**Background**

Lake authorities want swimmers watched and helped where a manned boat can't stay all day. A small boatbuilder will make an unmanned surface patrol boat for them, to order, about 20 a year. A shore operator directs it by radio.

**Goals**

- Patrol for 4 hours at 3.5 knots.
- Give 350 N of static thrust, even with any one drive stopped.
- Watch all round by day and night. The view must turn half round within 4 s.
- Report other craft in mist, covering every bearing at least every 3 s.
- Speak to people in the water, and light them at night.
- Bear a swimmer who holds on at the side: 400 N downward at the boat's edge. Nobody is meant to climb aboard.
- Accept a 600 N tow from the bow.

**Constraints**

- Fresh water, sun, rain and spray; housings to IP54.
- Fit a trailer bay 3.6 m long and 1.3 m wide, with nothing hanging below the keel. Weigh no more than 200 kg.
- Charge from the station's 48 V battery charger.
- One person changes the energy store; no piece of it may exceed 20 kg.
- A person alongside must be able to stop every drive.
- Propeller blades must be shielded from a swimmer at the boat's side.
- Striking a sunken log at patrol speed may cost a cheap part, not a drive.
- Selling price about 45,000 euros. Special tooling must be paid back within the first year's boats.

---

**A swimmer at the edge sets the hull**

The hard case is 400 N at the rail. At 0.55 m from the centre line it heels the boat with 400 × 0.55 = 220 N m. Thrust and tow are smaller problems of local strength.

A catamaran filling the 1.3 m bay would resist heel better. It would also split batteries and electrics between two narrow hulls, with two hatches to seal. I choose one hull 1.11 m wide over its fender, with only 4° of deadrise. My estimate is 17° of heel under 400 N. That leaves little reserve, so it needs a test afloat.

**Two steered drives**

One central motor fails the one-drive-stopped requirement. Two fixed motors pass it on thrust, but a single one then yaws the boat with 350 × 0.295 = 103 N m. So both outboards steer, 35° each way. With the boat's pivot some 1.2 m ahead of the leg, about 14° of steering cancels the yaw.

Each propeller is 250 mm across with 240 mm pitch. I estimate 350 N and 7.9 N m at 1,200 rpm. A frameless 48 V motor rated at 8.2 N m drives it directly, without gears under water. Two 6003 bearings carry the shaft, one for thrust each way. A ring of 266 mm bore surrounds the blades.

The leg is a 40 × 4 mm aluminium tube. At the swivel case's lower edge, thrust bends it with 350 × 0.395 = 138 N m. Over a section modulus of 3,710 mm³ that is 37 MPa.

The same thrust loads the two leg bushes with about 2,280 N together. At a friction of 0.15 and 20 mm radius they resist steering with 7 N m. The worm motor gives 7 × 80/18 × 0.85 = 26 N m, which leaves 19 N m for seal friction and water forces. The worm holds the course unpowered.

A lost angle signal could still drive a leg round until its cables tear. An 8 mm pin in the fixed gear therefore runs in a slot of the turning head plate, and stops the leg at 35°. At the motor's current limit, 36 N m press on it at 41 mm radius, or 880 N. It stands 10 mm out of the gear to the plate's middle, which bends it with 175 MPa. Even soft 316 steel yields only at 205.

**What breaks on a log**

Tilt is by hand. Two acetal pins, 10 mm thick and 84 mm from the tilt axis, hold the leg down. Full astern puts 350 × 0.525 = 184 N m on them, or 15 MPa of shear. They should break at about 760 N m, which is 1,450 N at the propeller. The leg then sees 154 MPa, or 165 if the blow lands on the skeg, below its 276 MPa yield. Spare pins screw in from outside.

**Energy in two liftable packs**

One battery for the whole patrol would weigh about 32 kg. Two 48 V, 40 Ah packs weigh 16 kg each and hold 3,840 Wh, or 960 W over 4 hours. The electronics take their share, and the rest drives the boat. The packs slide forward from the hatch, which offsets part of the outboards' weight.

**Eyes, lamp and radar**

The camera head stands on the foredeck, with daylight and thermal cameras in two pods. Pan and tilt each use a stepper, a belt and a 50:1 worm: 0.18 × 50 × 0.4 = 3.6 N m, rated at 3. Taking the head as 5 kg at 120 mm radius, reaching 60°/s in a quarter second needs 0.3 N m. The cameras' centres lie 30 mm ahead of the tilt axis and ask 0.19 N m. Pan turns on 6805 ball bearings, with a slip ring for endless rotation. A small servo wipes the daylight window.

The head can't see past console and arch. Seen from the pan axis, the arch's side lights end 407 mm aside and 1,024 mm aft, or 22° from dead astern. A camera 124 mm off that axis loses another 6°. A fixed camera with daylight and thermal sensors, 90° wide, therefore hangs under the arch's horn shelf and looks aft. Its lead shares the horn's plug and sheath.

An aluminium arch lifts radar, horn and searchlight clear of the deck. Radar and searchlight each turn on the same kind of slewing base: a 68-tooth ring, an 18-tooth pinion and two 6803 bearings. The radar's motor gives 0.18 × 68/18 × 0.85 = 0.58 N m and 26 rpm. Starting its 0.016 kg m² antenna in one second takes 0.04 N m. The slower lamp motors give 3.2 N m in pan and 3.8 in tilt, where the balanced lamp has little to resist.

**Skins for twenty boats**

Glass laminate needs cheap moulds but days of labour per boat. Rotational moulding needs a costly metal mould. I form hull and deck from ASA sheet over one plug each, trim them and drill them in jigs. Forming asks for sloping sides and generous radii: the hull flares 5°, the deck leans in 19°. The wall is 5 mm in the hull and 4 in the deck.

ASA grows about 9 mm over 2.4 m for 40 °C of warming. Bulkheads, knees, battens and sole are therefore ASA too, cut from sheet and slab and bonded. The transom needs a stiffer core under the outboards: two 12 mm plywood layers in elastic adhesive. Full astern puts 110 N m and a 350 N pull into each motor's four M8 bolts, about 550 N on each lower one.

The arch is cut 5052 plate, welded and powder-coated. Housings with awkward shapes are sintered PA12, which needs no moulds. Bearing seats, shafts and motor pods are turned or milled. Horn, cameras, contactors, motors and fasteners are bought.

**One stop circuit, one place to unplug**

One button would be out of reach from the far side, so each side deck has its own. Both lie in series with the coils of the isolating contactor and the 24 V stop relays. Either cuts every drive and leaves radio and cameras alive. Converters make 24 V for small drives and 12 V for electronics.

Leads to arch, outboards and pump unplug at a panel behind the hatch. Those to arch and outboards leave through one collar in the console, and a slack loop reaches each outboard. Three motor phases and a sensor cable run down each leg, then through a sealed duct to the motor.

**Building and reaching it**

Frames, foam, pump and sonar go into the open hull. The deck follows on butyl tape and M5 screws, then the camera head, outboards and finished arch. Packs and electrics go in last.

The main electrics sit on one plate, 368 × 372 mm, under a 378 × 398 mm opening. With four screws out it slides 390 mm aft, still wired, and clears the way for the packs.

**Check against the brief**

- 4 hours at 3.5 knots: to be tested with the new floats and grilles fitted; 960 W is available.
- 350 N on one drive: missed by my estimate, which just reaches it with the leg straight, but leaves 340 N ahead when steered 14° against the yaw. Propeller and motor must be sized for 350 / cos 14° = 361 N with the blades' new grilles fitted, then tested.
- Half turn in 4 s: 3 s at full speed plus starting; to be tested under load.
- Every bearing within 3 s: to be tested. The radar turns once in 2.3 s, but the arch's legs shade part of its beam on each quarter. The range lost there has to be worked out, and radar or legs moved if a craft could be missed.
- Watch all round: range to be tested. The head is blind for 28° on each side of dead astern. The stern camera covers 45° each way there, or 31° to starboard when that side's flag hangs down. Within about 7 m of the stern, the hanging flag still hides a narrow strip, so it must be cut shorter or its staff moved.
- Voice and light: range to be tested. The lamp's fixed window clips the beam beyond about 28° of tilt, and must be made taller if a swimmer alongside stays dim.
- 400 N at the edge: to be tested. I estimate capsize from about 650 N, and the boat does not right itself. That is the price of a low single hull, and too high: two swimmers on one side bring 800 N. Foam floats along both sides must be sized to hold them, within the bay's 1.3 m and at some cost in drag. Floats, grilles and the stronger drive aren't in the model yet, and all three hold up release.
- 600 N tow: to be tested. The eye's backing plate presses its block with only 0.25 MPa.
- IP54: to be tested. The searchlight's open 0.8 mm vents and the running gap under the camera head's shells are the doubtful places for dust. Should it get in, they need a filter and a labyrinth.
- Sun: ASA weathers well, but the electronics' heat in the closed hull is still to be calculated.
- Trailer bay: met, 3.21 × 1.11 m with the outboards raised. Close beside the keel, 37 mm from the centre line, the drain's flange would hang 3.4 mm too low. It sits at 100 mm, where the rising bottom lifts it by 63 × tan 4° = 4.4 mm, 1 mm clear of the keel's level. About 6 mm of water then stays along the keel, for a sponge.
- 200 kg: estimated at 160 kg, to be weighed.
- 48 V charging: not shown. The fused 20 A socket would fill 80 Ah in about 4 hours, but the station must still tell us whether its charger's current and end voltage suit it and the LiFePO4 packs.
- 20 kg pieces: met, 16 kg. Whether one person can lift a pack out through the hatch is to be tried.
- Stop from alongside: met, from either side, with a button about 175 mm in from each edge.
- Shielded blades: missed ahead and astern. The ring covers them from the side, but a hand or foot can still enter from ahead or astern. Grilles must close the ring at both ends, with gaps too small for either, and far enough from the blades that fingers can't reach them. Gaps, distance and the thrust they cost have to be worked out together.
- Log strike: to be tested.
- Price and tooling: not costed. Parts, labour and tooling spread over 20 boats must be added up before release. Single-plug forming, cut plate and printed housings serve them.

Open faults remain. The motor driver on the small drive boards lacks heat vias and would overheat by my estimate. The power board's transistor type does not match its pads. Both boards need correcting before release. The camera worms' centres may need setting by hand.

design.py (build123d, millimetres) builds the pieces and their assembly, and ends with product, the parts list, where each made piece names the folder of its shop programs. Its other words: bodies: what moves as one, the first standing still; joins: how the copies of a body hold; joints: a tree, each at 0 in the pose drawn; stops: copies that meet at the end of a range; couples: gears, screws, belts and cables; cables: drawn only; order: each copy with the way it comes from, and how far; show: about six seconds of the product at work; yearly: how many are made in a year; spec: the ratings, loads, sizes and flows of such a product; drives: what moves each axis; tools: tool points with their payload; balances: it walks, flies, swims or balances. Part 1 of 6:

FILE: design.py
"""Unmanned patrol and rescue boat with two electric outboards. x to port, y aft from the bow, z up."""
import math
from collections import defaultdict
from functools import cache
from itertools import zip_longest

from build123d import *


# ---- Standard sizes
PITCH = {3: 0.5, 4: 0.7, 5: 0.8, 6: 1.0, 8: 1.25, 12: 1.75, 16: 1.5, 20: 1.5, 22: 1.5}
CLEAR = {3: 3.4, 4: 4.5, 5: 5.5, 6: 6.6, 8: 9.0}
SUNK_HEAD = {3: 6.7, 4: 9.0, 5: 11.2}  # ISO 10642
PILOT = {2.9: 2.2, 3.5: 2.7, 4.2: 3.2}  # for tapping screws in plastics
BEARINGS = {"6003": (17, 35, 10, 22.8), "6803": (17, 26, 5, 19.9), "6805": (25, 37, 7, 28.8), "F625": (5, 16, 5, 8.5)}  # bore, outside, width, inner ring
CIRCLIPS = {5: (4.8, 0.6, 0.7), 17: (16.2, 1, 1.1), 25: (23.9, 1.2, 1.3)}  # DIN 471: groove, thickness, groove's width
LEAD = 0.5  # lead-in chamfer
EDGE_BREAK = 0.3  # cut edges that a hand meets are chamfered or tumbled, and drawn square
RUNNING = 0.06  # off a shaft that runs or slips in a machined bore
SLIP, TUBE_PLAY = 0.04, 0.2  # on a bore that slips over a bearing's journal, and on one round drawn tube or bar
PRESS, JOURNAL_FIT = 0.05, 0.006  # on a shaft that is pressed into a hub, and into a ball bearing (k5)
SEAT, BEARING_SEAT = 0.02, 0.01  # off a bore that takes a dowel, and a ball bearing (M7)
UP, DOWN, AFT, FORE, PORT, STARBOARD = (0, 0, 1), (0, 0, -1), (0, 1, 0), (0, -1, 0), (1, 0, 0), (-1, 0, 0)
STAND, HANG = (Align.CENTER, Align.CENTER, Align.MIN), (Align.CENTER, Align.CENTER, Align.MAX)
SIDES = (1, -1)

# ---- Hull and deck. Heights count from the sheer, where the two meet.
SHEER = 580  # above the skegs' tips
WALL, DECK_WALL, COVER_WALL, BOND = 5, 4, 4, 1
GASKET, THIN_GASKET, FACE_GASKET, GASKET_W, SPACER_D = 6, 3, 1.5, 10, 10  # closed-cell foam rubber
GASKET_SQUEEZED, THIN_SQUEEZED, FACE_SQUEEZED = [thickness * 2 / 3 for thickness in (GASKET, THIN_GASKET, FACE_GASKET)]
LEDGE, HULL_LIP_R, DECK_LIP_R, LIP_DRAFT, HULL_BLENDS, DECK_BLENDS = 44, 28, 32, 1.5, (14,), (9, 7, 12, 12, 7, 10)
HALF_BEAM, PLAN_TIP, ENTRY, SHOULDER_ANGLE, BOW_ARC, WAIST_ARC = 550, -72, 24, 11, 2637, 4237  # the flange's edge, seen from above
FLANGE_W, FLANGE_NOSE_R, HULL_SETBACK, DECK_SCREW_INSET = 41, 55, 40, 23
TRANSOM_Y, TRANSOM_RAKE, FLARE = 2420, 3, 5
DEPTH, DEADRISE = 290, 4  # a wide, nearly flat bottom gives the stability that a swimmer on the rail needs
STEM_R, QUARTER_R, KEEL_R, CHINE_R = 24, 26, 120, 24
DECK_AT_BOW, DECK_SLOPE, TUMBLEHOME, DECK_NOSE_R, CREST_R = 62, 1.85, 19, 24, 20
TRUNK_TOP, TRUNK_Y, TRUNK_W, STEP_R, STEP_SLOPE = 140, 1106, 548, 14, 38
ARCH_PAD_Y, ARCH_PAD_W = (1770, 2130), 800
HATCH_Y, HATCH_LAND, HATCH_OPENING, LAND_TOP, COAMING_TOP = 1435, (468, 488), (376, 396), 158, 160
HATCH_SCREW_X, HATCH_SCREW_Y, HATCH_SIDE_SCREWS = 215, 225, (-190, 0, 190)
HATCH_SCREWS = [(side * HATCH_SCREW_X, y) for side in SIDES for y in HATCH_SIDE_SCREWS] + [(0, side * HATCH_SCREW_Y) for side in SIDES]
LID, LID_WALL, LID_SKIRT, HANDLE_AT, HANDLE_PITCH = (490, 510), 3.65, 14, (0, 140), 56
BATTEN, BATTEN_Y = (350, 20, 2), 182  # length, side and wall of the tubes that stiffen the lid
CONSOLE_HALF, CONSOLE_Y, CONSOLE_TOP, CONSOLE_FRONT_R, CONSOLE_RAKE, CONSOLE_DRAFT, CONSOLE_FLANGE = 228, (1778, 2072), 272, 520, 42, 9, 29
CONSOLE_SCREWS = [(x, y) for x in (-242, 242) for y in (1850, 2050)]
CONSOLE_OPENING, CONSOLE_OPENING_Y = (360, 200), 1950
COLLAR_Y, COLLAR_D, COLLAR_H, COLLAR_SEAT, COLLAR_BORE = 2000, 60, 32, 50, 44
COLLAR_CABLES = {"loom": (11, 0, 12), "arch": (5, 14, 7), "light": (14, -11, 4), "radar": (5, -14, 7)}  # x to each side, y, diameter
PANEL_Z, PANEL_HOLES = 215, {"Main switch": (75, 22), "Charging socket": (-75, 22)}
STOP_BUTTON_AT, STOP_BUTTON_D = (365, 1640), 22  # one on each side deck, in reach from alongside and far from the propellers
CONSOLE_ANTENNA, ANTENNA_STUD, PUCK = (140, 2015), 12, (84, 52)
DECK_SCREW_PITCH = 195
RAIL_H, RAIL_OUT, RAIL_IN, RAIL_SLOT = 38, 5, 33, 16
ROPE_Y, ROPE_TURNS = 755, 7
BOW_EYE_Y, STEM_EYE_Z, CLEAT_AT, CLEAT_PITCH = 245, -215, (402, 2290), 32
EYE_STUDS = {6: 20, 8: 35}  # thread, length
FAIRING_AT, FAIRING_ROWS, BOW_CAMERA_D, BOW_CAMERA_Z = (188, 647), [(0, 86, 82), (45, 86, 79), (130, 76, 50), (230, 46, 24)], 45, 40  # rows: y, width, height
FAIRING_SCREWS, FAIRING_CABLE_Y, FAIRING_BED = (95, 175), 130, 0.4
BOW_CAMERA_L, BOW_CAMERA_RING, BOW_CAMERA_SCREW = 30, (41, 7), (31, 17)  # its barrel; bore and depth of its O-ring; seat and depth of the screw that holds it

# ---- Frames and electrics inside the hull
# Frames, stringers, sole and tabs are ASA like the skins, so that all swell alike with heat; methacrylate bonds them and fills the frames' edges
BULKHEAD_Y, BULKHEAD_T, CABLE_HOLE, CABLE_HOLE_AT = (880, 1060, 2150), 6, 40, (120, 40)
BOW_HAND_HOLE, BOW_HAND_HOLE_AT, STERN_HAND_HOLE, STERN_HAND_HOLE_Z = 110, (205, -15), (150, 250), -50
TAB_LEG, TAB_T, TAB_L, TAB_BOND, CORE_TAB_L, CORE_TAB_Z, CORE_TAB_SCREWS = 35, 4, 100, 0.1, 150, -105, [(22, z) for z in (-50, 0, 50)]
BOTTOM_TABS_X, SIDE_TABS_Z, DECK_TAB_X, KNEE_TAB_Y, KNEE_TABS_Z = ((200,), (285,), (80, 270, 400)), (-172, -68), 220, 2260, (-150, 20)
PLY, SOLE_T, SOLE_TOP, SOLE_W, STRINGER_X, BEARER_W, LIMBER, KNEE_X, KNEE_Z, KNEE_ENDS = 12, 8, -256, 600, 60, 30, 25, 180, (-220, -25), (2365, 2330)
BOW_FOAM, BOW_FOAM_L, SIDE_FOAM, SIDE_FOAM_L, SIDE_FOAM_X = (280, 250), 320, (100, 300), 950, 282
CORE, CORE_Z = (790, 205), -122
INSERT_T, STRIP_T = 8, 5
CLEAT_INSERT, CLEAT_INSERT_OFFSET, EYE_INSERT, EYE_INSERT_OFFSET, STEM_BLOCK = (60, 110), 16, (70, 110), 25, (80, 14)  # they back the mooring and towing points
STEM_INSERT, SADDLE = (36, 70), (18, 2)  # both eyes screw from outside into tapped inserts; the saddle's diameter, and its height over the stem
TEE_NUT = (6.5, 7.5, 17, 1.2)  # barrel, its length, flange, its thickness
SKY_ANTENNA_X, SKY_BRACKET, SKY_BRACKET_TOP, SKY_BRACKET_SCREWS = 285, (60, 75, 50), 35, (-18, 18)  # satellite antennas, which look up through the plastic deck; width, reach, drop
PACK, PACK_X, PACK_SOCKET_X, PACK_SOCKET_Z = (220, 340, 170), 113, 60, (145, 110)  # lying flat; sockets on the aft face: power above, signals below
PACK_HANDLE, PACK_HANDLE_X, PACK_PLAY, PACK_CHANNEL = (16, 140, 34), 70, 3, 8  # the strap lies in a channel across the pack's top
TRAY_T, TRAY_LIP, TRAY_L, TRAY_LEAD, STRAP_W, STRAP_FOOT, STRAP_TONGUE = 2, 40, 375, 30, 40, 30, 12
# The gear plate lies under the hatch. With its four screws out it slides 390 aft on its runners, still wired, and leaves the well clear for the packs
GEAR_PLATE, GEAR_PLATE_Y, GEAR_PLATE_RISE, GEAR_PLATE_T = (368, 372), HATCH_Y, 29, 4
RUNNER, RUNNER_X, RUNNER_BOLTS_Y, RUNNER_SCREWS_Y, RUNNER_GROOVE = (20, 358, GEAR_PLATE_RISE - GEAR_PLATE_T), 172, (-162, 176), (-66, 12), (8, 2)
GEAR_PLATE_SCREWS, RUNNER_SCREWS = [[(side * RUNNER_X, y) for side in SIDES for y in rows] for rows in (RUNNER_BOLTS_Y, RUNNER_SCREWS_Y)]
UNITS = {"Computer": ((-76, -118), (170, 120, 55)), "Converter 24 V": ((110, -154), (74, 60, 32)), "Converter 12 V": ((110, -91), (74, 61, 32)),
         "Main fuse": ((127, -42), (80, 32, 34)), "Branch fuses": ((127, -10), (80, 28, 26)), "Isolating contactor": ((131, 33), (66, 52, 60)), "Minus bar": ((127, 75), (84, 26, 18)),
         "Drive fuses": ((127, 106), (80, 30, 34)), "Contactor": ((131, 150), (66, 52, 60)), "Precharge resistor": ((10, -36), (66, 28, 24))}  # place on the plate, size
# Every lead to the arch, the outboards and the pump unplugs at a panel behind the hatch; the plugs pass through the collar once its split grommet is out
PLUG_PANEL, PLUG_PANEL_Y, PLUG_Z = (420, 45, 80), 1715, 88  # width, flange, drop
COUPLINGS = {"port drive": (175, 22), "port light": (120, 16), "lamp": (80, 16), "radar": (40, 16), "pump": (0, 16), "network": (-40, 16), "horn": (-80, 16),
             "starboard light": (-120, 16), "starboard drive": (-175, 22)}  # place, thread
SOCKET_BACK, SOCKET_BARREL, PACK_SOCKET_L, PACK_SOCKETS, PLUG_GRIP, PLUG_L = 20, 20, 12, (20, 12), 10, {12: 28, 16: 45, 20: 30, 22: 60}
BOX, BOX_AT, BOX_WALL, BOX_LUGS = (230, 150, 58), (-51, 85), 3, [(x, y) for x in (-124, 124) for y in (-50, 50)]
BOX_LID_T, BOX_STOP_D = 5, 7
BOX_POSTS, GLAND_Z, BOARD_LIFT = [(x, y) for x in (-108, 0, 108) for y in (-68, 68)], 40, 11
BOX_GLANDS = [(x, side) for side in (-1, 1) for x in (-80, -50, -20, 20, 50, 80)]  # x, and the front or the back wall
BOARD_T, BOARD_CORNER, BOARD_HOLE, BOARD_INSET, BIG_BOARD, BIG_BOARD_X = 1.6, 2, 3.2, 5, (96, 120), 52
STEPPER_BOARD, BRIDGE_BOARD = (84, 76), (64, 42)
# A drive plug has four pins: 24 V from behind the stop relays, ground, and the RS-485 pair
BRIDGE_PLUGS = {"drive": (-21, 14.5), "motor A": (1.5, 16), "motor B": (14.5, 16), "encoders": (-15, -16.5), "bus on": (-2.5, -16.5), "sensors": (9, -16.5)}
STEPPER_PLUGS = {"drive": (0, 1), "camera supply": (-7, 10), "video": (4, 10), "cameras on": (-10, 33), "pan": (-33, -14), "tilt": (11, -14), "Hall switches": (35, 7), "wiper": (35, 21)}
DRIVE_PLUGS = {"port drive": (34, -44), "starboard drive": (34, -32), "head drive": (34, -16), "lamp drive": (34, -4), "radar drive": (34, 8)}
CONTROL_PLUGS = {"24 V": (-28, -52), **DRIVE_PLUGS, "power bus": (20, -54.5), "stop button": (42, 21), "contactor": (42, 35), "host": (-29, 54), "sound": (-14, 54), "horn": (31, 54)}
POWER_PLUGS = {"12 V": (-24, -52), **{name: (8, -37 + 14 * k) for k, name in enumerate(("lamp", "radar", "lights", "computer", "pump", "cameras"))}, "bus": (41, 36)}
GLAND_OF = {name: k for k, names in enumerate((("24 V",), ("host", "sound", "computer"), ("head drive", "cameras"), ("12 V",), ("contactor",), ("pump",), ("stop button",), ("horn",),
                                               ("port drive", "starboard drive"), ("lamp drive", "lamp"), ("radar drive", "radar"), ("lights",))) for name in names}
PUMP_Y, PUMP_SCREW_X, PUMP_BED_L, PUMP_DIP, HOSE_Z, NOZZLE_WAY = 2285, 48, 40, 26, -228, -45  # the boat floats by the stern, so the bilge is deepest at the transom
SONAR_AT, SONAR_PUCK, SONAR_PROUD, OUTLET_AT = (150, -205), (72, 26), 3, (-120, -60)  # the sonar's face stands proud of the bottom
DRAIN_AT, DRAIN_D, DRAIN_FLANGE, DRAIN_SCREWS = (-100, 2346), 20, (54, 4), [(0, -19), (0, 19)]  # through the bottom, flush inside, and so far out that its flange stays above the keel's level

# ---- Arch
ARCH_X, ARCH_T, SHELF_T, FOOT_T, FOOT, FOOT_Y = 350, 5, 5, 6, (72, 325), 1948
FOOT_SCREWS = [(x, y) for x in (-24, 24) for y in (-135, 135)]
LOW_SHELF_TOP, MID_SHELF_TOP, HOOP_TOP = 354, 658, 870
LOW_SHELF_Y, RADAR_TONGUE = (1947, 2150), (290, 1880)
LEG_AT_FOOT, LEG_AT_SHELF, LEG_AT_TOP, LEG_KNEE = (1800, 2095), 2035, (2240, 2345), (2098, 240)
MID_SHELF_Y, WING_W, WING_END = (2222, 2348), 72, 2445
HOOP_HALF, HOOP_CHAMFER, HOOP_Y, HOOP_W, LAMP_PLATE = 340, 50, 2272, 85, 166
STAFF_AT, STAFF_D, STAFF_H, CLOTH, FOLD_R = (321, 2412), 18, 575, 0.5, 10
HORN_Y, HORN_Z, HORN_D, HORN_PITCH = 2272, 724, 126, 44
HORN_CABLE_D, HORN_CABLE_Y, CABLE_TIE, CABLE_TIES_X = 7, 2234, (4.8, 1.2), (-250, 60)  # two ties hold the cable under the shelf
STERN_CAMERA, STERN_CAMERA_AT, STERN_CAMERA_PITCH = (50, 80, 64), (-60, 2307), 40  # it hangs under the horn shelf and looks aft, where the camera head can't see
SIDE_LIGHT_Y, SIDE_LIGHT_Z, SIDE_LIGHT_SCREWS = 1976, (203, 258, 322), (272, 305)
# Flags fall in folds from the staff's top: each panel's angle, the length of its far edge and the fold there. Cut to their drape
FLAG_APEX, FLAG_START, HOIST = 1222, 28, 552
FLAGS = {1: (-22, [(6.5, 558, 70), (8.5, 570, -18), (8.5, 598, 41), (9.0, 646, 66), (3.5, 767, -15), (3.0, 848, -8), (6.0, 700, -14), (6.5, 744, 63), (7.0, 739, -77), (6.0, 809, 0)]),
         -1: (65, [(13.5, 569, -117), (7.0, 679, 25), (5.5, 969, -115), (9.0, 954, 113), (3.0, 951, -105), (6.5, 826, 0)])}  # each with the heading of its first panel

# ---- Radar
RADAR_Y, RADOME_D, RADOME_TOP_D, RADOME_H, RADOME_WALL, RADOME_LAP = 1985, 486, 426, 212, 3, 12
RADAR_PAN_H, RADAR_PAN_FLOOR_D, RADOME_SCREWS, RADOME_PLAY, RIVET_NUT_D, RIVET_HEAD = 52, 330, 6, 1.6, 5, (7.5, 2)
RADAR_VENT_D, RADAR_VENT_R, RADAR_DRAIN_R, RADAR_LEAD_X = 10, 206, 150, 4.5  # screened plugs close six vents in the slope and two drains in the floor
RADAR_HOLE, RADAR_GROMMET_D = 25, 26.4  # the cable hole in pan and shelf squeezes the grommet
RADAR_BOLTS = [(x, y) for x in (-116.5, 116.5) for y in (-70.5, 70.5)]  # the 233 x 141 pattern of marine radomes
ANTENNA, ANTENNA_PITCH, CARRIER_H, RADAR_BOARD_X = (370, 46, 125), 70, 38, 104

# ---- Slewing base of radar and searchlight
DRUM_D, DRUM_H, DRUM_ROOM, DRUM_SCREW_R, DRUM_CABLE_Z = 146, 39, (120, 15), 66.5, 8
MODULE, PINION_TEETH, RING_TEETH, RING_D, RING_H, RING_SCREW_R = 1.25, 18, 68, 98, 12, 25
TABLE_D, TABLE_TOP, TABLE_T, TABLE_SCREW_R, SLIP_RING_D = 112, 59, 3, 52.7, 12.5
INDEX_R, INDEX_D = 46.3, 6  # a Hall switch in the table meets a magnet in the ring gear once a turn
SLEW_OFFSET, SLEW_MOTOR_WAY = MODULE * (RING_TEETH - PINION_TEETH) / 2, 210
# Worm gear motors: box (length, width, height), shaft to the box's end, can (diameter, length), shaft (diameter, length, across its flat), holes (along, across, thread)
GEAR_MOTORS = {"small": ((46, 32, 25), 14.5, (24.4, 41), (6, 14, 5.5), (33, 18, 3)), "large": ((58, 40, 38), 18, (37, 57), (10, 15, 9), (48, 30, 4))}  # the small can ends in its encoder
PINIONS = {"small": (15, 6.5, 8, 3, 3.5), "large": (18, 9.5, 13.5, 4, 5.5)}  # hub, its length, face width, set screw or cross pin, its place
PINION_GAP, JOURNAL = 1.5, (10, 5)

# ---- Searchlight; heights count from the hoop
LAMP_Y, LAMP_POSE = 2270, 20
SHOE, SHOE_STEP = (160, 20, 13), (148, 36, 29)  # side, corner radius, top
LAMP_HEAD, LAMP_CORNER, LAMP_FRONT, LAMP_BACK, LAMP_WALL, LAMP_Z, LAMP_NECK_BORE = (188, 145), 40, -66, 95, 3, 154.5, 99.4
BEZEL_T, BEZEL_OPENING, WINDOW_T, TRIM_T = 12, (164, 121, 28), 3, 2  # a thinner trim would bend in the tumbler
BEZEL_LUG, BEZEL_LUG_X = (5, 7, 1.2), 54  # six small lugs round the rim
LAMP_AXIS_Y, LED, TRUNNION_D, ARC_TEETH, ARC_X, ARC_PINION_ANGLE = -25, (128, 40, 60), 10, 80, (68, 74), 15
LAMP_SCREWS = [(x, y) for x in (-84, 84) for y in (-46, 40)]
TILT_MOTOR_X, TILT_FOOT_Z, TILT_FOOT_SCREWS = 59, 118, [(38, 62), (52, 62)]
LAMP_BOARD_AT, LAMP_TILT, LIMIT_R = (-44, 48, 126), 60, 18
VENT, VENT_X, VENT_PITCH, VENTS = (0.8, 52), 60, 2.4, 9  # slots that keep out a 1 mm wire, on each side of the underside

# ---- Camera head
CAMERA_Y, CAMERA_PAD_D, CAMERA_PAD_TOP, CAMERA_DECK_HOLE, HEAD_RING_D = 924, 204, 100, 50, 15.5
BASE_D, BASE_H, BASE_ROOM, BASE_FLOOR, BASE_FLANGE, BASE_BOLT_R = 148, 68, 132, (-38, -30), (190, 8), 84
BASE_GASKET_D, BASE_DRAINS = 150, (60, 120)
SHAFT_D, SPINDLE_FLANGE, SPINDLE_PILOT, SPINDLE_SCREW_R = 25, (56, 6), 30, 22
TURNTABLE_D, TURNTABLE_T, TURNTABLE_HUB = 128, 8, (50, 23.5)
TILT_Z, UPRIGHT_X, UPRIGHT_T, UPRIGHT_R, UPRIGHT_FOOT, UPRIGHT_SCREW_Y = 104, 48, 8, 50, 48, 14
BARREL_R, BARREL_HALF, NECK_R, SHELL_WALL, SEAM = 71, 70, 68, 3.5, 2
SHELL_SCREWS, SEAM_SCREWS = [(0, 40), (26, -31), (-26, -31)], [(-62, 52), (62, 52)]
SEAM_SEAT, SCOOP_X, SCOOP_W, SCOOP_WALL = 6, 13, 7.2, 1.6  # open scoops lead to the screws across the seam, and a trough inside backs each
WORM_MODULE, WHEEL_TEETH, WORM_PITCH_D, WORM_LENGTH, WORM_CENTRES = 1, 50, 12, 20, 31
WORM_CHAMFER = 2.5  # to below the root, so that the thread runs out without a feather edge
WHEEL_HUB, WHEEL_FACE, MAGNET_R = (35, 14), 8, 20.5
FLAT_L, FLAT_AT = 8, SHAFT_D / 2 - 1  # flats on the shafts, on which the set screws clock the worm wheels and both pods
CHEEK_GAP, BRACKET_WALL, BRACKET_W, BRACKET_FLOOR, WORM_Z, BELT_CENTRES = 46, 6, 35, 8, 18, 35
BRACKET_SCREWS, STEPPER_HOLES = [(-12, 9), (12, 9)], 26  # NEMA 14
STEPPER_PILOT, STEPPER_SCREW_HOLE = 23, 4  # wide, so that the motor can be pushed out to tension the belt
PULLEY_X, PULLEY_TEETH, TILT_INLET = 31, 20, (30, -70)
POD_X, POD_D, POD_W, POD_Y, POD_WALL, POD_FACE_T, POD_WINDOW = 124, 100, 88, (-84, 98), 3.5, 4, 43
POD_SCREWS, POD_HUB_D, POD_HUB_SCREW_R, POD_SPIGOT = [(x, z) for x in (-36, 36) for z in (-23, 23)], 60, 23, 32
CAMERA_BLOCK, CAMERA_SCREWS_Y = (50, 96, 56), (-50, -10)
SHIELD_T, SHIELD_R, SHIELD_VISOR, SHIELD_SCREWS_Y, SHIELD_SCREW_Z, WIPER_AT, EYE_AT = 1.5, 54, 112, (-38, 60), -3, (33, -9), (0, 38)
WIPER_L, WIPER_PARKED, WIPER_SWEEP, BLADE_START, BLADE_BACK, BLADE_BITE, GLASS_PROUD = 56, 215, 85, 10, 3, 0.2, 0.2
WIPER_ARM, WIPER_ARM_Z, WIPER_ARM_X, WIPER_ARM_FREE = (5, 0.4), 5, (-5, 7, 29, 37), 3  # a leaf spring, bent 3 degrees further than it sits: it presses the blade with about 1 N
SERVO, SERVO_END, SERVO_COLLAR, SERVO_SPLINE = (12, 23, 24), 6, 5.9, (3.9, 4)  # case, shaft to the case's end, collar, spline

# ---- Outboard
OUTBOARD_X, PIVOT_ON_TRANSOM, PIVOT_Y, PAD_T, PAD, PAD_Z = 295, (55, 93), -85, 6, (190, 180), -122
TRANSOM_BOLTS = [(x, z) for x in (-72, 72) for z in (-60, 60)]
CASE_W, CASE_Z, CASE_HALF, CASE_NOSE_R, CHEEK_T, CHEEK_FLANGE, BUSH_FLANGE = 70, (-130, 46), 35, 18, 6, 55, 1
TIE_D, TILT_RANGE, THRUST_Z, STOP_ON_CASE, LATCH_R, LATCH_ANGLE = 16, 70, -120, (30, 26), 84, 80
LATCH_PIN, LATCH_DEPTH, LATCH_THREAD, LATCH_KNOB, LATCH_RELIEF, LATCH_STANDOFF = 10, 8, 16, (28, 16), (13.6, 3), 5  # the knob stands off the cheek, so that the shoulder seats on the case
LATCH_FILLET, LATCH_MOUTH, LATCH_BORE = 0.6, 11.6, (PILOT[2.9], 12)
LEG_D, LEG_WALL, LEG_TOP, LEG_SEAT, PROP_Z, HUB_PIN_Z = 40, 4, 104, 44, -525, 93
GEAR_TEETH, GEAR_HUB, GEAR_FACE, GEAR_SCREW = 80, (84, 10), 12, 25
STEERING_RANGE, STEERING_STOP, STEERING_STOP_R, STEERING_STOP_DEPTH, STEERING_STOP_PLAY = 35, (8, 22), 41, 10, 0.2  # a dowel in the fixed gear, which runs in a slot of the head plate
STEERING_PINION_AT, HUB_D, HUB_FLANGE, HUB_SCREW_R = (49, 36.75), 50, (72, 7), 30.5
HEAD_Z, HEAD_T, PAN_Z, COWL_SEAM, COWL_TOP, COWL, COWL_Y, COWL_R, COWL_WALL = 76, 4, 50, 95, 214, (164, 226), 54, 42, 3
COWL_POSTS, GROMMET_AT = [(-62, -10), (62, -10), (-8, 146)], (22, 65)
COWL_PANEL, COWL_PANEL_Z = (84, 56), 142
PAN_LIP, PAN_LIP_H, PAN_COLLAR_H = (4.3, 6.8), 8, 5  # the lip stands inside the cowl's gasket; its faces count from the outside
O_RING, O_GROOVE, PAN_RING, PAN_RING_Z = 2.5, (2, 3.2), 80, 52.4  # cord; the gland's depth and width; the ring between pan and gear
ESC, ESC_AT, STEERING_BOARD_AT, LOOM_HOLE_AT = (42, 70, 34), (-46, 92), (1, 78), (12, 128)
READER_Y, READER_PITCH = 29, 56
POD_BODY_D, STATOR, ROTOR, NOSE_TIP, POD_JOINT, SPIGOT_END, POD_SCREW_Y, ORING_Y = 130, (115, 87, 50), (85.8, 72, 54), -62, 30, 62, 38, (48, 56)
POD_LAND, POD_LAND_END, POD_RAMP = 117, 42, 3  # the bore is wider than the O-rings where the screw holes break into it, and a ramp leads them into their seat
STATOR_Y, REAR_BEARING_Y, TAIL_END, PROP_SHAFT_D, DRIVE_PIN_Y = 76, 137, 167, 15, 173
SHIM = (25, 35, 0.5)  # DIN 988; chosen from 0.1 steps at assembly, so that the shaft has under 0.1 of end float
PROP_D, PROP_PITCH, PROP_HUB, PROP_Y = 250, 240, (50, 44), 168
GUARD_BORE, GUARD_Y, GUARD_T, BAND_Y, FIN_T, SKEG_DEPTH = 266, (160, 235), 3, (28, 92), 4, 145
BAND_STOCK = 1  # a side; the band is bored once the guard is welded


# ================================================================ Helpers
def sin(angle):
    return math.sin(math.radians(angle))


def cos(angle):
    return math.cos(math.radians(angle))


def tan(angle):
    return math.tan(math.radians(angle))


def polar(radius, angle):
    return radius * cos(angle), radius * sin(angle)


def around(radius, count, z=0, start=0):
    return [(*polar(radius, start + 360 * k / count), z) for k in range(count)]


def facing(at, way=UP, x=None):
    """A place whose z axis points along way: out of a hole, or from a screw's tip to its head."""
    return Location(Plane(at, x_dir=x, z_dir=way))


def radial(radius, angle, z):
    return facing((*polar(radius, angle), z), (*polar(1, angle), 0))


def half_section(*corners):
    """Half of a turned piece, from corners (radius, z) or (radius, z, chamfer)."""
    points = []
    for before, corner, after in zip(corners[-1:] + corners[:-1], corners, corners[1:] + corners[:1]):
        at = Vector(corner[0], 0, corner[1])
        points += [at + (Vector(p[0], 0, p[1]) - at).normalized() * corner[2] for p in (before, after)] if corner[2:] else [at]
    return Face(Wire.make_polygon(points))


def bore(diameter, depth):
    Cylinder(diameter / 2, depth, align=HANG, mode=Mode.SUBTRACT)


def tapped(size, depth):
    """A blind thread, with the drill's depth under it."""
    bore(size, depth)
    bore(round(size - PITCH[size], 1), depth + 2 * PITCH[size])


def sunk(size, depth):
    bore(CLEAR[size], depth)
    Cone(CLEAR[size] / 2, SUNK_HEAD[size] / 2, (SUNK_HEAD[size] - CLEAR[size]) / 2, align=HANG, mode=Mode.SUBTRACT)


def strip(line, thickness):
    """The section of bent sheet round its middle line, which lies in the XY plane."""
    rims = []
    for side in SIDES:
        edges = []
        for edge in line.order_edges():
            points = [edge @ t + (edge % t).cross(Vector(UP)) * side * thickness / 2 for t in (0, 0.5, 1)]
            edges.append(Edge.make_line(points[0], points[2]) if edge.geom_type == GeomType.LINE else Edge.make_three_point_arc(*points))
        rims.append(edges)
    ends = [Edge.make_line(rims[0][k] @ t, rims[1][k] @ t) for k, t in ((0, 0), (-1, 1))]
    return Face(Wire(rims[0] + rims[1] + ends))


def folded(corners, thickness, radius):
    with BuildLine() as middle:
        FilletPolyline(*corners, radius=radius + thickness / 2)
    return strip(middle.wire(), thickness)


def gear_outline(module, teeth, backlash, tip=1.0, root=1.25):
    """Involute teeth of 20 degrees, with one tooth on the x axis."""
    pitch = module * teeth / 2
    base, outer, inner = pitch * cos(20), pitch + tip * module, pitch - root * module
    involute = lambda r: math.degrees(math.tan(math.acos(base / r)) - math.acos(base / r))
    half = lambda r: 90 / teeth - math.degrees(backlash / 2 / pitch) + involute(pitch) - involute(max(r, base))
    start = max(base, inner)
    flank, edges = (start, (start + outer) / 2, outer), []
    for k in range(teeth):
        middle = 360 * k / teeth
        for side in SIDES:
            edges.append(Edge.make_three_point_arc(*[polar(r, middle + side * half(r)) for r in flank]))
            if inner < base:
                edges.append(Edge.make_line(*[polar(r, middle + side * half(r)) for r in (inner, base)]))
        edges.append(Edge.make_line(*[polar(outer, middle + side * half(outer)) for side in SIDES]))
        edges.append(Edge.make_line(polar(inner, middle + half(inner)), polar(inner, middle + 360 / teeth - half(inner))))
    return Face(Wire(edges))


def creases(solid):
    """Its hollow edges."""
    sides = defaultdict(list)
    for face in solid.faces():
        for edge in face.edges():
            sides[edge].append(face.normal_at(edge @ 0.5))
    return [edge for edge, (a, *b) in sides.items() if b and a.dot(b[0]) < 0.8 and solid.is_inside(edge @ 0.5 + (a - b[0]) * 0.2)]


def blended(plugs, radii):
    with BuildPart() as form:
        for plug, radius in zip_longest(plugs, (0, *radii)):
            add(plug)
            hollow = creases(form.part.solid()) if radius else []
            if hollow:
                fillet(hollow, radius)
    return form.part


def form_tool(plugs, wall, blends=()):
    """blends are the radii in the hollows of the sheet's outer face, where each further plug meets those before it."""
    return blended(plugs, [blend + wall for blend in blends])


def skin(plugs, wall, low, high, blends=()):
    """The sheet that lies on these plugs after forming, trimmed at two heights."""
    with BuildPart() as sheet:
        add(blended([offset(plug, wall, kind=Kind.ARC, mode=Mode.PRIVATE) for plug in plugs], blends))
        add(form_tool(plugs, wall, blends), mode=Mode.SUBTRACT)
        with Locations((0, 0, low)):
            Box(6000, 6000, high - low, align=STAND, mode=Mode.INTERSECT)
    return sheet.part


def boss(outline, top, height, edge, slope):
    """A drafted plug, with that outline on its level top."""
    with BuildPart() as plug:
        extrude(Pos(0, 0, top) * outline, amount=height, dir=DOWN)
        draft(plug.faces().sort_by(Axis.Z)[1:-1], Plane.XY.offset(top), slope)
        fillet(plug.faces().sort_by(Axis.Z)[-1].edges(), edge)
    return plug.part


def pad(y, size, corner):
    with BuildSketch() as outline, Locations((0, y)):
        RectangleRounded(*size, corner) if corner else Circle(size / 2)
    return outline.face()


def plate(size, thickness, corner, holes=()):
    """A flat piece with rounded corners; holes are (diameter, places)."""
    with BuildPart() as flat:
        with BuildSketch():
            RectangleRounded(*size, corner)
            for diameter, places in holes:
                with Locations(*places):
                    Circle(diameter / 2, mode=Mode.SUBTRACT)
        extrude(amount=thickness)
    return flat.part


def board_holes(size, count=4):
    corners = [(x * (size[0] / 2 - BOARD_INSET), y * (size[1] / 2 - BOARD_INSET)) for x, y in ((-1, -1), (1, 1), (-1, 1), (1, -1))]
    return corners[:count]


# ================================================================ Hull and deck
TRANSOM = Location((0, TRANSOM_Y, 0), (-TRANSOM_RAKE, 0, 0))  # y points aft out of the transom's face
FOREDECK = Location((0, 0, DECK_AT_BOW), (DECK_SLOPE, 0, 0))  # z points up out of the deck's face
PLUG_INSET = FLANGE_W + WALL


def on_deck(x, y):
    return FOREDECK * Pos(x, y / cos(DECK_SLOPE), 0)


def plan_stations(inset, setback=0):
    """Tip, start of the bow's arc, start of the waist's arc and start of the straight side, as (x, y)."""
    half, bow, waist = HALF_BEAM - inset, BOW_ARC - inset, WAIST_ARC - inset
    x2 = half - waist * (1 - cos(SHOULDER_ANGLE))
    x1 = x2 - bow * (cos(SHOULDER_ANGLE) - cos(ENTRY))
    tip = PLAN_TIP + setback + inset / sin(ENTRY)
    y1 = tip + x1 / tan(ENTRY)
    y2 = y1 + bow * (sin(ENTRY) - sin(SHOULDER_ANGLE))
    return (0, tip), (x1, y1), (x2, y2), (half, y2 + waist * sin(SHOULDER_ANGLE))


def plan(inset, stern, setback=0, nose=0, quarter=0):
    tip, bow, waist, side = plan_stations(inset, setback)
    with BuildSketch() as outline:
        with BuildLine():
            for k in SIDES:
                a, b, c = [(k * x, y) for x, y in (bow, waist, side)]
                Line(tip, a)
                RadiusArc(a, b, -k * (BOW_ARC - inset))
                RadiusArc(b, c, -k * (WAIST_ARC - inset))
                Line(c, (c[0], stern))
            Line((side[0], stern), (-side[0], stern))
        make_face()
        if nose:
            fillet(outline.vertices().sort_by(Axis.Y)[0], nose)
        if quarter:
            fillet(outline.vertices().group_by(Axis.Y)[-1], quarter)
    return outline.sketch.face()


def flange_plan(inset, overrun=0):
    return plan(inset, TRANSOM_Y + FLANGE_W - inset + overrun, nose=FLANGE_NOSE_R - inset, quarter=QUARTER_R + PLUG_INSET - inset)


def ledge(way, wall, radius, spare=0):
    """The step of the plug on which the flange forms; spare is what sanding takes off its edge."""
    run_out = math.sqrt((radius + wall) ** 2 - radius ** 2)
    with BuildPart() as step:
        extrude(flange_plan(run_out + 1 - radius - spare), amount=LEDGE, dir=way)
        draft([f for f in step.faces() if abs(f.normal_at().Z) < 0.1], Plane((0, 0, 0), z_dir=-Vector(way)), 2 * LIP_DRAFT)
        fillet(step.faces().sort_by(Axis((0, 0, 0), way))[0].edges(), radius)
    return step.part


def keel_line(x):
    """Height of the bottom's inner face."""
    return WALL - DEPTH + abs(x) * tan(DEADRISE)


@cache
def hull_plugs(spare=0):
    with BuildPart() as plug:
        extrude(plan(PLUG_INSET, TRANSOM_Y + 50, HULL_SETBACK), amount=DEPTH + 20, dir=DOWN)
        draft([f for f in plug.faces() if abs(f.normal_at().Z) < 0.1 and f.normal_at().Y < 0.9], Plane.XY.rotated((180, 0, 0)), FLARE)
        split(bisect_by=Plane(TRANSOM * facing((0, -WALL, 0), AFT)), keep=Keep.BOTTOM)
        upright = [e for e in plug.edges() if abs(e.tangent_at().Z) > 0.9]
        fillet(min(upright, key=lambda e: e.center().Y), STEM_R)
        fillet([e for e in plug.edges() if abs(e.tangent_at().Z) > 0.9 and e.center().Y > TRANSOM_Y - 40], QUARTER_R)
        with BuildSketch(Plane.XZ) as vee:
            Polygon((0, keel_line(0)), (600, keel_line(600)), (600, 50), (-600, 50), (-600, keel_line(600)), align=None)
            fillet(vee.vertices().sort_by(Axis.Y)[0], KEEL_R)
        extrude(amount=-TRANSOM_Y, mode=Mode.INTERSECT)
        bottom = [e for f in plug.faces() if f.normal_at().Z < -0.9 for e in f.edges()]
        fillet([e for e in bottom if sum(e.is_same(other) for other in bottom) == 1], CHINE_R)
    return plug.part, ledge(UP, WALL, HULL_LIP_R, spare)


@cache
def deck_plugs(spare=0):
    with BuildPart() as plug:
        extrude(plan(PLUG_INSET, TRANSOM_Y - WALL), amount=TRUNK_TOP + 10)
        draft([f for f in plug.faces() if abs(f.normal_at().Z) < 0.1], Plane.XY, TUMBLEHOME)
        split(bisect_by=Plane(FOREDECK).offset(-DECK_WALL), keep=Keep.BOTTOM)
        fillet(min((e for e in plug.edges() if e.tangent_at().Z ** 2 > 0.2), key=lambda e: e.center().Y), DECK_NOSE_R)
        fillet([e for e in plug.edges() if abs(e.tangent_at().Z) > 0.8 and e.center().Y > TRANSOM_Y - 60], QUARTER_R)
        fillet(max(plug.faces(), key=lambda f: f.normal_at().Z).edges(), CREST_R)
    with BuildSketch() as tee:  # the trunk, and the pads under the arch
        for width, (front, back) in ((TRUNK_W, (TRUNK_Y, ARCH_PAD_Y[1])), (ARCH_PAD_W, ARCH_PAD_Y)):
            with Locations((0, front)):
                Rectangle(width, back - front, align=(Align.CENTER, Align.MIN))
        fillet(tee.vertices().filter_by(lambda v: abs(v.X) > TRUNK_W / 2 + 1), 24)
        fillet(tee.vertices().filter_by(lambda v: abs(v.X) < TRUNK_W / 2 + 1), 72)
    trunk = boss(tee.face(), TRUNK_TOP - DECK_WALL, 55, STEP_R, STEP_SLOPE)
    camera_pad = boss(pad(CAMERA_Y, CAMERA_PAD_D, 0), CAMERA_PAD_TOP - DECK_WALL, 16, STEP_R, 62)
    land = boss(pad(HATCH_Y, HATCH_LAND, 30), LAND_TOP - DECK_WALL, 25, STEP_R, STEP_SLOPE)
    # Two towers stand above the trim line, and leave the openings with their coamings
    towers = [boss(pad(y, size, 24), COAMING_TOP + 22, 55, 5, 3) for y, size in ((HATCH_Y, HATCH_OPENING), (CONSOLE_OPENING_Y, CONSOLE_OPENING))]
    return plug.part, Pos(0, 0, BOND) * ledge(DOWN, DECK_WALL, DECK_LIP_R, spare), trunk, camera_pad, land, *towers


@cache
def deck_screw_places():
    """Round the flange, evenly spaced from the bow."""
    line = flange_plan(DECK_SCREW_INSET).outer_wire()
    count = 2 * math.ceil(line.length / DECK_SCREW_PITCH / 2)
    start = line.param_at_point(line.closest_points((0, -100, 0))[0])
    return [tuple(line @ ((start + (k + 0.5) / count) % 1))[:2] for k in range(count)]


def stem_eye_place():
    rake = math.degrees(math.atan(tan(FLARE) / sin(ENTRY)))
    inside = hull_plugs()[0].find_intersection_points(Axis((0, 0, STEM_EYE_Z), AFT))[0][0]
    return facing(inside, (0, -cos(rake), -sin(rake)), PORT) * Pos(0, 0, WALL)


def transom_bolt_places():
    return [(side * OUTBOARD_X + x, PAD_Z + z) for side in SIDES for x, z in TRANSOM_BOLTS]


def on_transom(x, z, out=0):
    return TRANSOM * facing((x, out, z), AFT, PORT)


def drain_place():
    x, y = DRAIN_AT
    return facing((x, y, keel_line(x)), (-sin(DEADRISE), 0, -cos(DEADRISE)), (cos(DEADRISE), 0, -sin(DEADRISE))) * Pos(0, 0, WALL)


@cache
def make_hull():
    with BuildPart() as hull:
        add(skin(hull_plugs(), WALL, -DEPTH - 10, 0, HULL_BLENDS))
        with Locations(*deck_screw_places()):
            bore(CLEAR[5], WALL)
        with Locations(*[on_transom(x, z) for x, z in transom_bolt_places()]):
            bore(CLEAR[8], WALL + 1)
        for (x, z), diameter in ((OUTLET_AT, 20), (SONAR_AT, 16)):
            with Locations(on_transom(x, z)):
                bore(diameter, WALL + 1)
        with Locations(stem_eye_place()):
            bore(8.4, WALL + 2)
        with Locations(drain_place()):
            bore(DRAIN_D, WALL + 1)
            with Locations(*DRAIN_SCREWS):
                bore(CLEAR[5], WALL + 1)
    return hull.part


@cache
def make_deck():
    with BuildPart() as deck:
        add(skin(deck_plugs(), DECK_WALL, BOND, COAMING_TOP, DECK_BLENDS))
        with Locations(*[(x, y, BOND + DECK_WALL) for x, y in deck_screw_places()]):
            sunk(5, DECK_WALL)
        with Locations(*[(x, HATCH_Y + y, LAND_TOP) for x, y in HATCH_SCREWS], *[(x, y, TRUNK_TOP) for x, y in CONSOLE_SCREWS]):
            bore(CLEAR[5], DECK_WALL)
        with Locations(*[(side * (ARCH_X + ARCH_T / 2) + x, FOOT_Y + y, TRUNK_TOP) for side in SIDES for x, y in FOOT_SCREWS]):
            bore(CLEAR[8], DECK_WALL)
        with Locations((0, CAMERA_Y, CAMERA_PAD_TOP)):
            bore(CAMERA_DECK_HOLE, DECK_WALL)
            with Locations(*around(BASE_BOLT_R, 4, start=45)):
                bore(CLEAR[8], DECK_WALL)
        for diameter, places in ((CLEAR[4], [(side * FAIRING_AT[0], FAIRING_AT[1] + y) for side in SIDES for y in FAIRING_SCREWS]),
                                 (12, [(side * FAIRING_AT[0], FAIRING_AT[1] + FAIRING_CABLE_Y) for side in SIDES]),
                                 (CLEAR[5], [(side * CLEAT_AT[0], CLEAT_AT[1] + k * CLEAT_PITCH / 2) for side in SIDES for k in SIDES]),
                                 (CLEAR[6], [(0, BOW_EYE_Y)]), (STOP_BUTTON_D + 0.5, [(side * STOP_BUTTON_AT[0], STOP_BUTTON_AT[1]) for side in SIDES])):
            with Locations(*[on_deck(x, y) for x, y in places]):
                bore(diameter, DECK_WALL)
    return deck.part


@cache
def make_flange_tape():
    """Seals the deck to the hull"""
    with BuildPart() as tape:
        extrude(flange_plan(3), amount=BOND, dir=UP)
        extrude(flange_plan(28), amount=BOND, dir=UP, mode=Mode.SUBTRACT)
        with Locations(*[(x, y, BOND) for x, y in deck_screw_places()]):
            bore(CLEAR[5], BOND)
    return tape.part


@cache
def make_rub_rail():
    """A rubber fender profile, laid round the flanges; its slot takes the nuts."""
    end = TRANSOM_Y - QUARTER_R - WALL
    with BuildPart() as rail:
        extrude(flange_plan(-RAIL_OUT), amount=RAIL_H / 2, both=True)
        fillet(rail.faces().filter_by(Plane.XY).edges(), RAIL_H / 2 - 1)
        split(bisect_by=Plane.XZ.offset(-end))
        with Locations(*[facing((side * (HALF_BEAM + RAIL_OUT - RAIL_H / 2), end, 0), AFT) for side in SIDES]):
            Cone(RAIL_H / 2 - 0.5, RAIL_H / 2 - 6, 45, align=STAND)  # end caps
        extrude(flange_plan(RAIL_IN, 100), amount=RAIL_H, both=True, mode=Mode.SUBTRACT)
        for inset, depth in ((-1, WALL + BOND + 1), (12, RAIL_SLOT)):
            extrude(Pos(0, 0, BOND + DECK_WALL + 0.1) * flange_plan(inset, 100), amount=DECK_WALL + depth, dir=DOWN, mode=Mode.SUBTRACT)
        extrude(flange_plan(RAIL_IN - 2, 100), amount=RAIL_H, dir=UP, mode=Mode.SUBTRACT)  # the upper lip clears the deck's slope
    return rail.part


def side_line(y, z):
    """Half the width between the sides' inner faces."""
    return max(v.X for v in plan(PLUG_INSET - z * tan(FLARE), TRANSOM_Y, HULL_SETBACK).outer_wire().intersect(Plane.XZ.offset(-y)))


def deck_line(y):
    """Height of the deck's inner face."""
    return DECK_AT_BOW + y * tan(DECK_SLOPE) - DECK_WALL / cos(DECK_SLOPE)


def bulkhead_outline(y):
    """Fitted at its forward face, with a limber hole at the keel."""
    half_at = lambda depth: side_line(y, -depth) - 0.3
    half, slope = half_at(0), (half_at(0) - half_at(DEPTH)) / DEPTH
    chine = (half + slope * keel_line(0)) / (1 - slope * tan(DEADRISE))
    top = deck_line(y)
    crest = half - top * tan(TUMBLEHOME)
    rim = [(0, keel_line(0)), (chine - CHINE_R, keel_line(chine - CHINE_R)), (chine + CHINE_R * slope, keel_line(chine) + CHINE_R), (half, 0), (crest + CREST_R * tan(TUMBLEHOME), top - CREST_R), (crest - CREST_R, top)]
    with BuildSketch() as outline:
        Polygon(*rim, *[(-x, z) for x, z in rim[:0:-1]], align=None)
        with Locations(rim[0]):
            Circle(15, mode=Mode.SUBTRACT)
        with Locations(*[(k * CABLE_HOLE_AT[0], CABLE_HOLE_AT[1]) for k in SIDES]):
            Circle(CABLE_HOLE / 2, mode=Mode.SUBTRACT)
    return outline.sketch.face()


@cache
def make_bow_bulkhead():
    outline = bulkhead_outline(BULKHEAD_Y[0])
    with BuildPart() as frame:
        with BuildSketch():
            add(outline)
            with Locations(*[(side * PACK_X, SOLE_TOP + 2 * TRAY_T + 0.5) for side in SIDES]):  # slots for the tongues of the battery straps
                Rectangle(STRAP_W + 4, 8, align=(Align.CENTER, Align.MAX), mode=Mode.SUBTRACT)
            with Locations(*[(side * BOW_HAND_HOLE_AT[0], BOW_HAND_HOLE_AT[1]) for side in SIDES]):  # to the screws of the camera fairings
                Circle(BOW_HAND_HOLE / 2, mode=Mode.SUBTRACT)
        extrude(amount=BULKHEAD_T)
    return frame.part


@cache
def make_battery_bulkhead():
    outline = bulkhead_outline(BULKHEAD_Y[1])
    with BuildPart() as frame:
        with BuildSketch():
            add(outline)
            with Locations((0, SOLE_TOP)):  # the packs slide through it
                RectangleRounded(2 * (TRAY_HALF + 5), PACK[2] + PACK_HANDLE[2] + 10, 3, align=(Align.CENTER, Align.MIN), mode=Mode.SUBTRACT)
            with Locations(*[(side * SKY_ANTENNA_X + x, SKY_SCREW_Z) for side in SIDES for x in SKY_BRACKET_SCREWS]):
                Circle(CLEAR[5] / 2, mode=Mode.SUBTRACT)
        extrude(amount=BULKHEAD_T)
    return frame.part


@cache
def make_stern_bulkhead():
    outline = bulkhead_outline(BULKHEAD_Y[2])
    with BuildPart() as frame:
        with BuildSketch():
            add(outline)
            with Locations((0, STERN_HAND_HOLE_Z)):  # to the pump
                RectangleRounded(*STERN_HAND_HOLE, 60, mode=Mode.SUBTRACT)
        extrude(amount=BULKHEAD_T)
    return frame.part


BAY = (BULKHEAD_Y[1] + BULKHEAD_T, BULKHEAD_Y[2])
BAY_Y, BAY_L = sum(BAY) / 2, BAY[1] - BAY[0]
SKY_SCREW_Z, SKY_ANTENNA_Y = SKY_BRACKET_TOP - SKY_BRACKET[2] + 14, PUCK[0] / 2 + 8  # the second counts from the bulkhead
# The packs go down the hatch and slide forward to the bow bulkhead, against the weight of the outboards
TRAY_Y, TRAY_HALF = BULKHEAD_Y[0] + BULKHEAD_T, PACK_X + PACK[0] / 2 + PACK_PLAY
PACK_Y = TRAY_Y + 2 * TRAY_T + 0.5 + PACK[1] / 2
STRAP_Z = PACK[2] - PACK_CHANNEL + THIN_SQUEEZED
STRAP_SCREW_Y = PACK[1] / 2 + TRAY_T + STRAP_FOOT / 2  # just inside the hatch
TEE_NUTS = [(x, GEAR_PLATE_Y + y) for x, y in GEAR_PLATE_SCREWS] + [(side * PACK_X, PACK_Y + STRAP_SCREW_Y) for side in SIDES]


def bearer(x, top, length, pilot=0):
    """A batten that is bevelled to lie on the bottom, x to port of the keel. Its top lies on z = 0."""
    half = BEARER_W / 2
    with BuildPart() as batten:
        with BuildSketch(Plane.XZ):
            Polygon((-half, keel_line(x - half) - top), (half, keel_line(x + half) - top), (half, 0), (-half, 0), align=None)
        extrude(amount=length / 2, both=True)
        if pilot:
            bore(pilot, 14)
    return batten.part

@cache
def make_stringer():
    """It stops short of the bulkheads, so that water finds the keel."""
    return bearer(STRINGER_X, SOLE_TOP - SOLE_T, BAY_L - 2 * LIMBER)


@cache
def make_battery_bed():
    """One under each pack; it passes the weight to the bottom and to both bulkheads."""
    return bearer(PACK_X, SOLE_TOP, BULKHEAD_Y[1] - TRAY_Y)


@cache
def make_pump_bed():
    return bearer(PUMP_SCREW_X, SOLE_TOP, PUMP_BED_L, PILOT[4.2])


@cache
def make_sole():
    return plate((SOLE_W, BAY_L), SOLE_T, 10, [(TEE_NUT[0], [(x, y - BAY_Y) for x, y in TEE_NUTS])])


@cache
def make_transom_knee():
    """A web from the bottom to the deck, between the transom's core and the stern bulkhead. Its x is the boat's y, and its y the height."""
    front, (low, high), (heel, head), foot = BULKHEAD_Y[2] + BULKHEAD_T, KNEE_Z, KNEE_ENDS, keel_line(KNEE_X + BULKHEAD_T / 2)
    core = lambda z: TRANSOM_Y - (WALL + 2 * PLY) / cos(TRANSOM_RAKE) + z * tan(TRANSOM_RAKE)
    with BuildPart() as knee:
        with BuildSketch():
            Polygon((front, foot + LIMBER), (front + LIMBER, foot), (heel, foot), (core(low), low), (core(high), high), (head, deck_line(head)), (front, deck_line(front)), align=None)
            with Locations(((front + core(low)) / 2, (low + high) / 2)):
                Circle(50, mode=Mode.SUBTRACT)
        extrude(amount=BULKHEAD_T)
    return knee.part


def tab(angle, length=TAB_L, screws=()):
    """An angle that laps a frame onto the skin. Its corner lies along z, one leg on y = 0, and the other that angle away."""
    half = TAB_T / 2
    with BuildPart() as cleat:
        extrude(folded([(TAB_LEG, half), (half / tan(angle / 2), half), turned_by((TAB_LEG, -half), angle)], TAB_T, TAB_T), amount=length / 2, both=True)
        for x, z in screws:
            with Locations(facing((x, TAB_T, z), AFT)):
                bore(CLEAR[4], TAB_T)
    return cleat.part


def side_tab(y):
    """Behind that bulkhead, where the hull still widens."""
    face, z = y + BULKHEAD_T, SIDE_TABS_Z[1]
    return tab(90 + math.floor(2 * math.degrees(math.atan2(side_line(face + TAB_LEG, z) - side_line(face, z), TAB_LEG))) / 2)


@cache
def make_frame_tab():
    return tab(90)


@cache
def make_bow_tab():
    return side_tab(BULKHEAD_Y[0])


@cache
def make_shoulder_tab():
    return side_tab(BULKHEAD_Y[1])


@cache
def make_deck_tab():
    return tab(90 - DECK_SLOPE)


@cache
def make_knee_tab():
    return tab(90 + DEADRISE)


@cache
def make_core_tab():
    return tab(90, CORE_TAB_L, CORE_TAB_SCREWS)


def foam_block(section, length):
    with BuildPart() as block:
        Box(section[0], length, section[1], align=STAND)
    return block.part


@cache
def make_bow_foam():
    return foam_block(BOW_FOAM, BOW_FOAM_L)


@cache
def make_side_foam():
    return foam_block(SIDE_FOAM, SIDE_FOAM_L)


@cache
def make_transom_core():
    """One of two layers; its y axis points down the transom."""
    return plate(CORE, PLY, 60, [(CLEAR[8], [(x, CORE_Z - z) for x, z in transom_bolt_places()]), (36, [(OUTLET_AT[0], CORE_Z - OUTLET_AT[1])]),
                                 (17, [(SONAR_AT[0], CORE_Z - SONAR_AT[1])]),
                                 (PILOT[4.2], [(side * (KNEE_X - BULKHEAD_T / 2 - x), CORE_Z - CORE_TAB_Z + z) for side in SIDES for x, z in CORE_TAB_SCREWS])])


@cache
def make_motor_pad():
    return plate(PAD, PAD_T, 12, [(CLEAR[8], TRANSOM_BOLTS)])


@cache
def make_transom_insert():
    return plate((PAD[0] - 10, PAD[1] - 20), INSERT_T, 12, [(8, TRANSOM_BOLTS), (100, [(0, 0)])])


@cache
def make_arch_insert():
    return plate((FOOT[0], FOOT[1] - 20), INSERT_T, 8, [(8, FOOT_SCREWS)])


@cache
def make_camera_insert():
    with BuildPart() as ring:
        Cylinder(BASE_FLANGE[0] / 2 + 1, INSERT_T, align=STAND)
        with Locations((0, 0, INSERT_T)):
            bore(120, INSERT_T)
        with Locations(*around(BASE_BOLT_R, 4, INSERT_T, 45)):
            bore(8, INSERT_T)
    return ring.part


@cache
def make_hatch_insert():
    return plate((26, 410), STRIP_T, 6, [(5, [(0, y) for y in HATCH_SIDE_SCREWS])])


@cache
def make_hatch_end_insert():
    return plate((300, 26), STRIP_T, 6, [(5, [(0, 0)])])


@cache
def make_console_insert():
    middle = sum(y for x, y in CONSOLE_SCREWS) / 4
    return plate((26, 230), STRIP_T, 6, [(5, [(0, y - middle) for x, y in CONSOLE_SCREWS[:2]])])


@cache
def make_cleat_insert():
    return plate(CLEAT_INSERT, STRIP_T, 12, [(CLEAR[5], [(CLEAT_INSERT_OFFSET, k * CLEAT_PITCH / 2) for k in SIDES])])


@cache
def make_eye_insert():
    return plate(EYE_INSERT, INSERT_T, 25, [(6, [(0, -EYE_INSERT_OFFSET)])])


@cache
def make_stem_insert():
    return plate(STEM_INSERT, INSERT_T, 8, [(8, [(0, 0)])])


@cache
def make_eye_saddle():
    """It is bedded on the stem in adhesive sealant, and gives the towing eye's collar a flat seat."""
    diameter, height = SADDLE
    with BuildPart() as saddle:
        with Locations((0, 0, height)):
            Cylinder(diameter / 2, height + 3, align=HANG)
            bore(8.4, height + 3)
        with Locations((0, 0, -STEM_R - WALL)):
            Cylinder(STEM_R + WALL + TAB_BOND, 30, rotation=(90, 0, 0), mode=Mode.SUBTRACT)
    return saddle.part


@cache
def make_stem_block():
    """It fills the hollow of the stem, and gives the towing eye's insert a flat seat on z = 0."""
    length, depth = STEM_BLOCK
    with BuildPart() as block:
        with Locations((0, 0, depth - STEM_R)):
            Cylinder(STEM_R, length, rotation=(90, 0, 0))
        split(bisect_by=Plane.XY)
        with Locations((0, 0, depth)):
            bore(CLEAR[8], depth)
    return block.part


@cache
def make_antenna_bracket():
    """Its back lies on y = 0, and its top on z = 0."""
    width, reach, drop = SKY_BRACKET
    with BuildPart() as bracket:
        extrude(Plane.YZ * folded([(TRAY_T / 2, -drop), (TRAY_T / 2, -TRAY_T / 2), (reach, -TRAY_T / 2)], TRAY_T, TRAY_T), amount=width / 2, both=True)
        with Locations((0, SKY_ANTENNA_Y, 0)):
            bore(ANTENNA_STUD + 0.5, TRAY_T)
        with Locations(*[facing((x, TRAY_T, SKY_SCREW_Z - SKY_BRACKET_TOP), AFT) for x in SKY_BRACKET_SCREWS]):
            bore(CLEAR[5], TRAY_T)
    return bracket.part


@cache
def lid_plugs():
    return (boss(pad(0, LID, 40), 0, LID_SKIRT + LEDGE, 6, 5),)


@cache
def make_hatch_lid():
    with BuildPart() as lid:
        add(skin(lid_plugs(), LID_WALL, -LID_SKIRT, 20))
        with Locations(*[(x, y, LID_WALL) for x, y in HATCH_SCREWS]):
            bore(CLEAR[5], LID_WALL)
        with Locations(*[(HANDLE_AT[0] + k * HANDLE_PITCH / 2, HANDLE_AT[1], LID_WALL) for k in SIDES]):
            bore(CLEAR[4], LID_WALL)
    return lid.part


@cache
def make_lid_batten():
    length, side, wall = BATTEN
    with BuildPart() as tube:
        with BuildSketch(Plane.YZ):
            RectangleRounded(side, side, 2 * wall)
            RectangleRounded(side - 2 * wall, side - 2 * wall, wall, mode=Mode.SUBTRACT)
        extrude(amount=length / 2, both=True)
    return tube.part


def band_gasket(outer, inner, thickness, screws, hole, eye):
    """A narrow band, with an eye round the spacer at each screw."""
    with BuildPart() as gasket:
        with BuildSketch():
            add(outer)
            add(inner, mode=Mode.SUBTRACT)
            with Locations(*screws):
                Circle(eye / 2)
                Circle(hole / 2, mode=Mode.SUBTRACT)
        extrude(amount=thickness)
    return gasket.part


@cache
def make_hatch_gasket():
    outer, inner = [pad(0, [side + 2 * grow for side in HATCH_OPENING], 24 + grow) for grow in (14 + GASKET_W, 14)]
    return band_gasket(outer, inner, GASKET, HATCH_SCREWS, SPACER_D, 2 * SPACER_D + 2)


CONSOLE_FOOT = TRUNK_TOP + GASKET_SQUEEZED
CONSOLE_BACK = Location((0, CONSOLE_Y[1], CONSOLE_FOOT), (CONSOLE_DRAFT, 0, 0))


def on_console_back(x):
    return CONSOLE_BACK * facing((x, COVER_WALL, PANEL_Z - CONSOLE_FOOT), AFT, PORT)


def console_plan(grow, corner=0):
    with BuildSketch(Plane.XY.offset(CONSOLE_FOOT)) as outline:
        with Locations((0, CONSOLE_Y[0] + CONSOLE_FRONT_R)):
            Circle(CONSOLE_FRONT_R + grow)
        with Locations((0, CONSOLE_Y[1] + grow)):
            Rectangle(2 * (CONSOLE_HALF + grow), 600, align=(Align.CENTER, Align.MAX), mode=Mode.INTERSECT)
        if corner:
            fillet(outline.vertices(), corner)
    return outline.sketch.face()


@cache
def console_plugs():
    with BuildPart() as plug:
        extrude(console_plan(0), amount=CONSOLE_TOP - COVER_WALL - CONSOLE_FOOT, dir=UP)
        foot = Plane.XY.offset(CONSOLE_FOOT)
        draft([f for f in plug.faces().filter_by(GeomType.PLANE) if abs(f.normal_at().Z) < 0.1], foot, CONSOLE_DRAFT)
        draft(plug.faces().filter_by(GeomType.CYLINDER), foot, CONSOLE_RAKE)
        fillet(plug.faces().sort_by(Axis.Z)[-1].edges().filter_by(GeomType.CIRCLE), 50)
        flat_sides = [f for f in plug.faces().filter_by(GeomType.PLANE) if abs(f.normal_at().Z) < 0.5]
        fillet([e for f in flat_sides for e in f.edges() if e.center().Z > CONSOLE_FOOT + 1], 7)
    with BuildPart() as step:
        extrude(console_plan(CONSOLE_FLANGE - COVER_WALL, 20), amount=LEDGE, dir=DOWN)
        draft([f for f in step.faces() if abs(f.normal_at().Z) < 0.1], foot, 2 * LIP_DRAFT)
        fillet(step.faces().sort_by(Axis.Z)[-1].edges(), 6)
    return plug.part, step.part
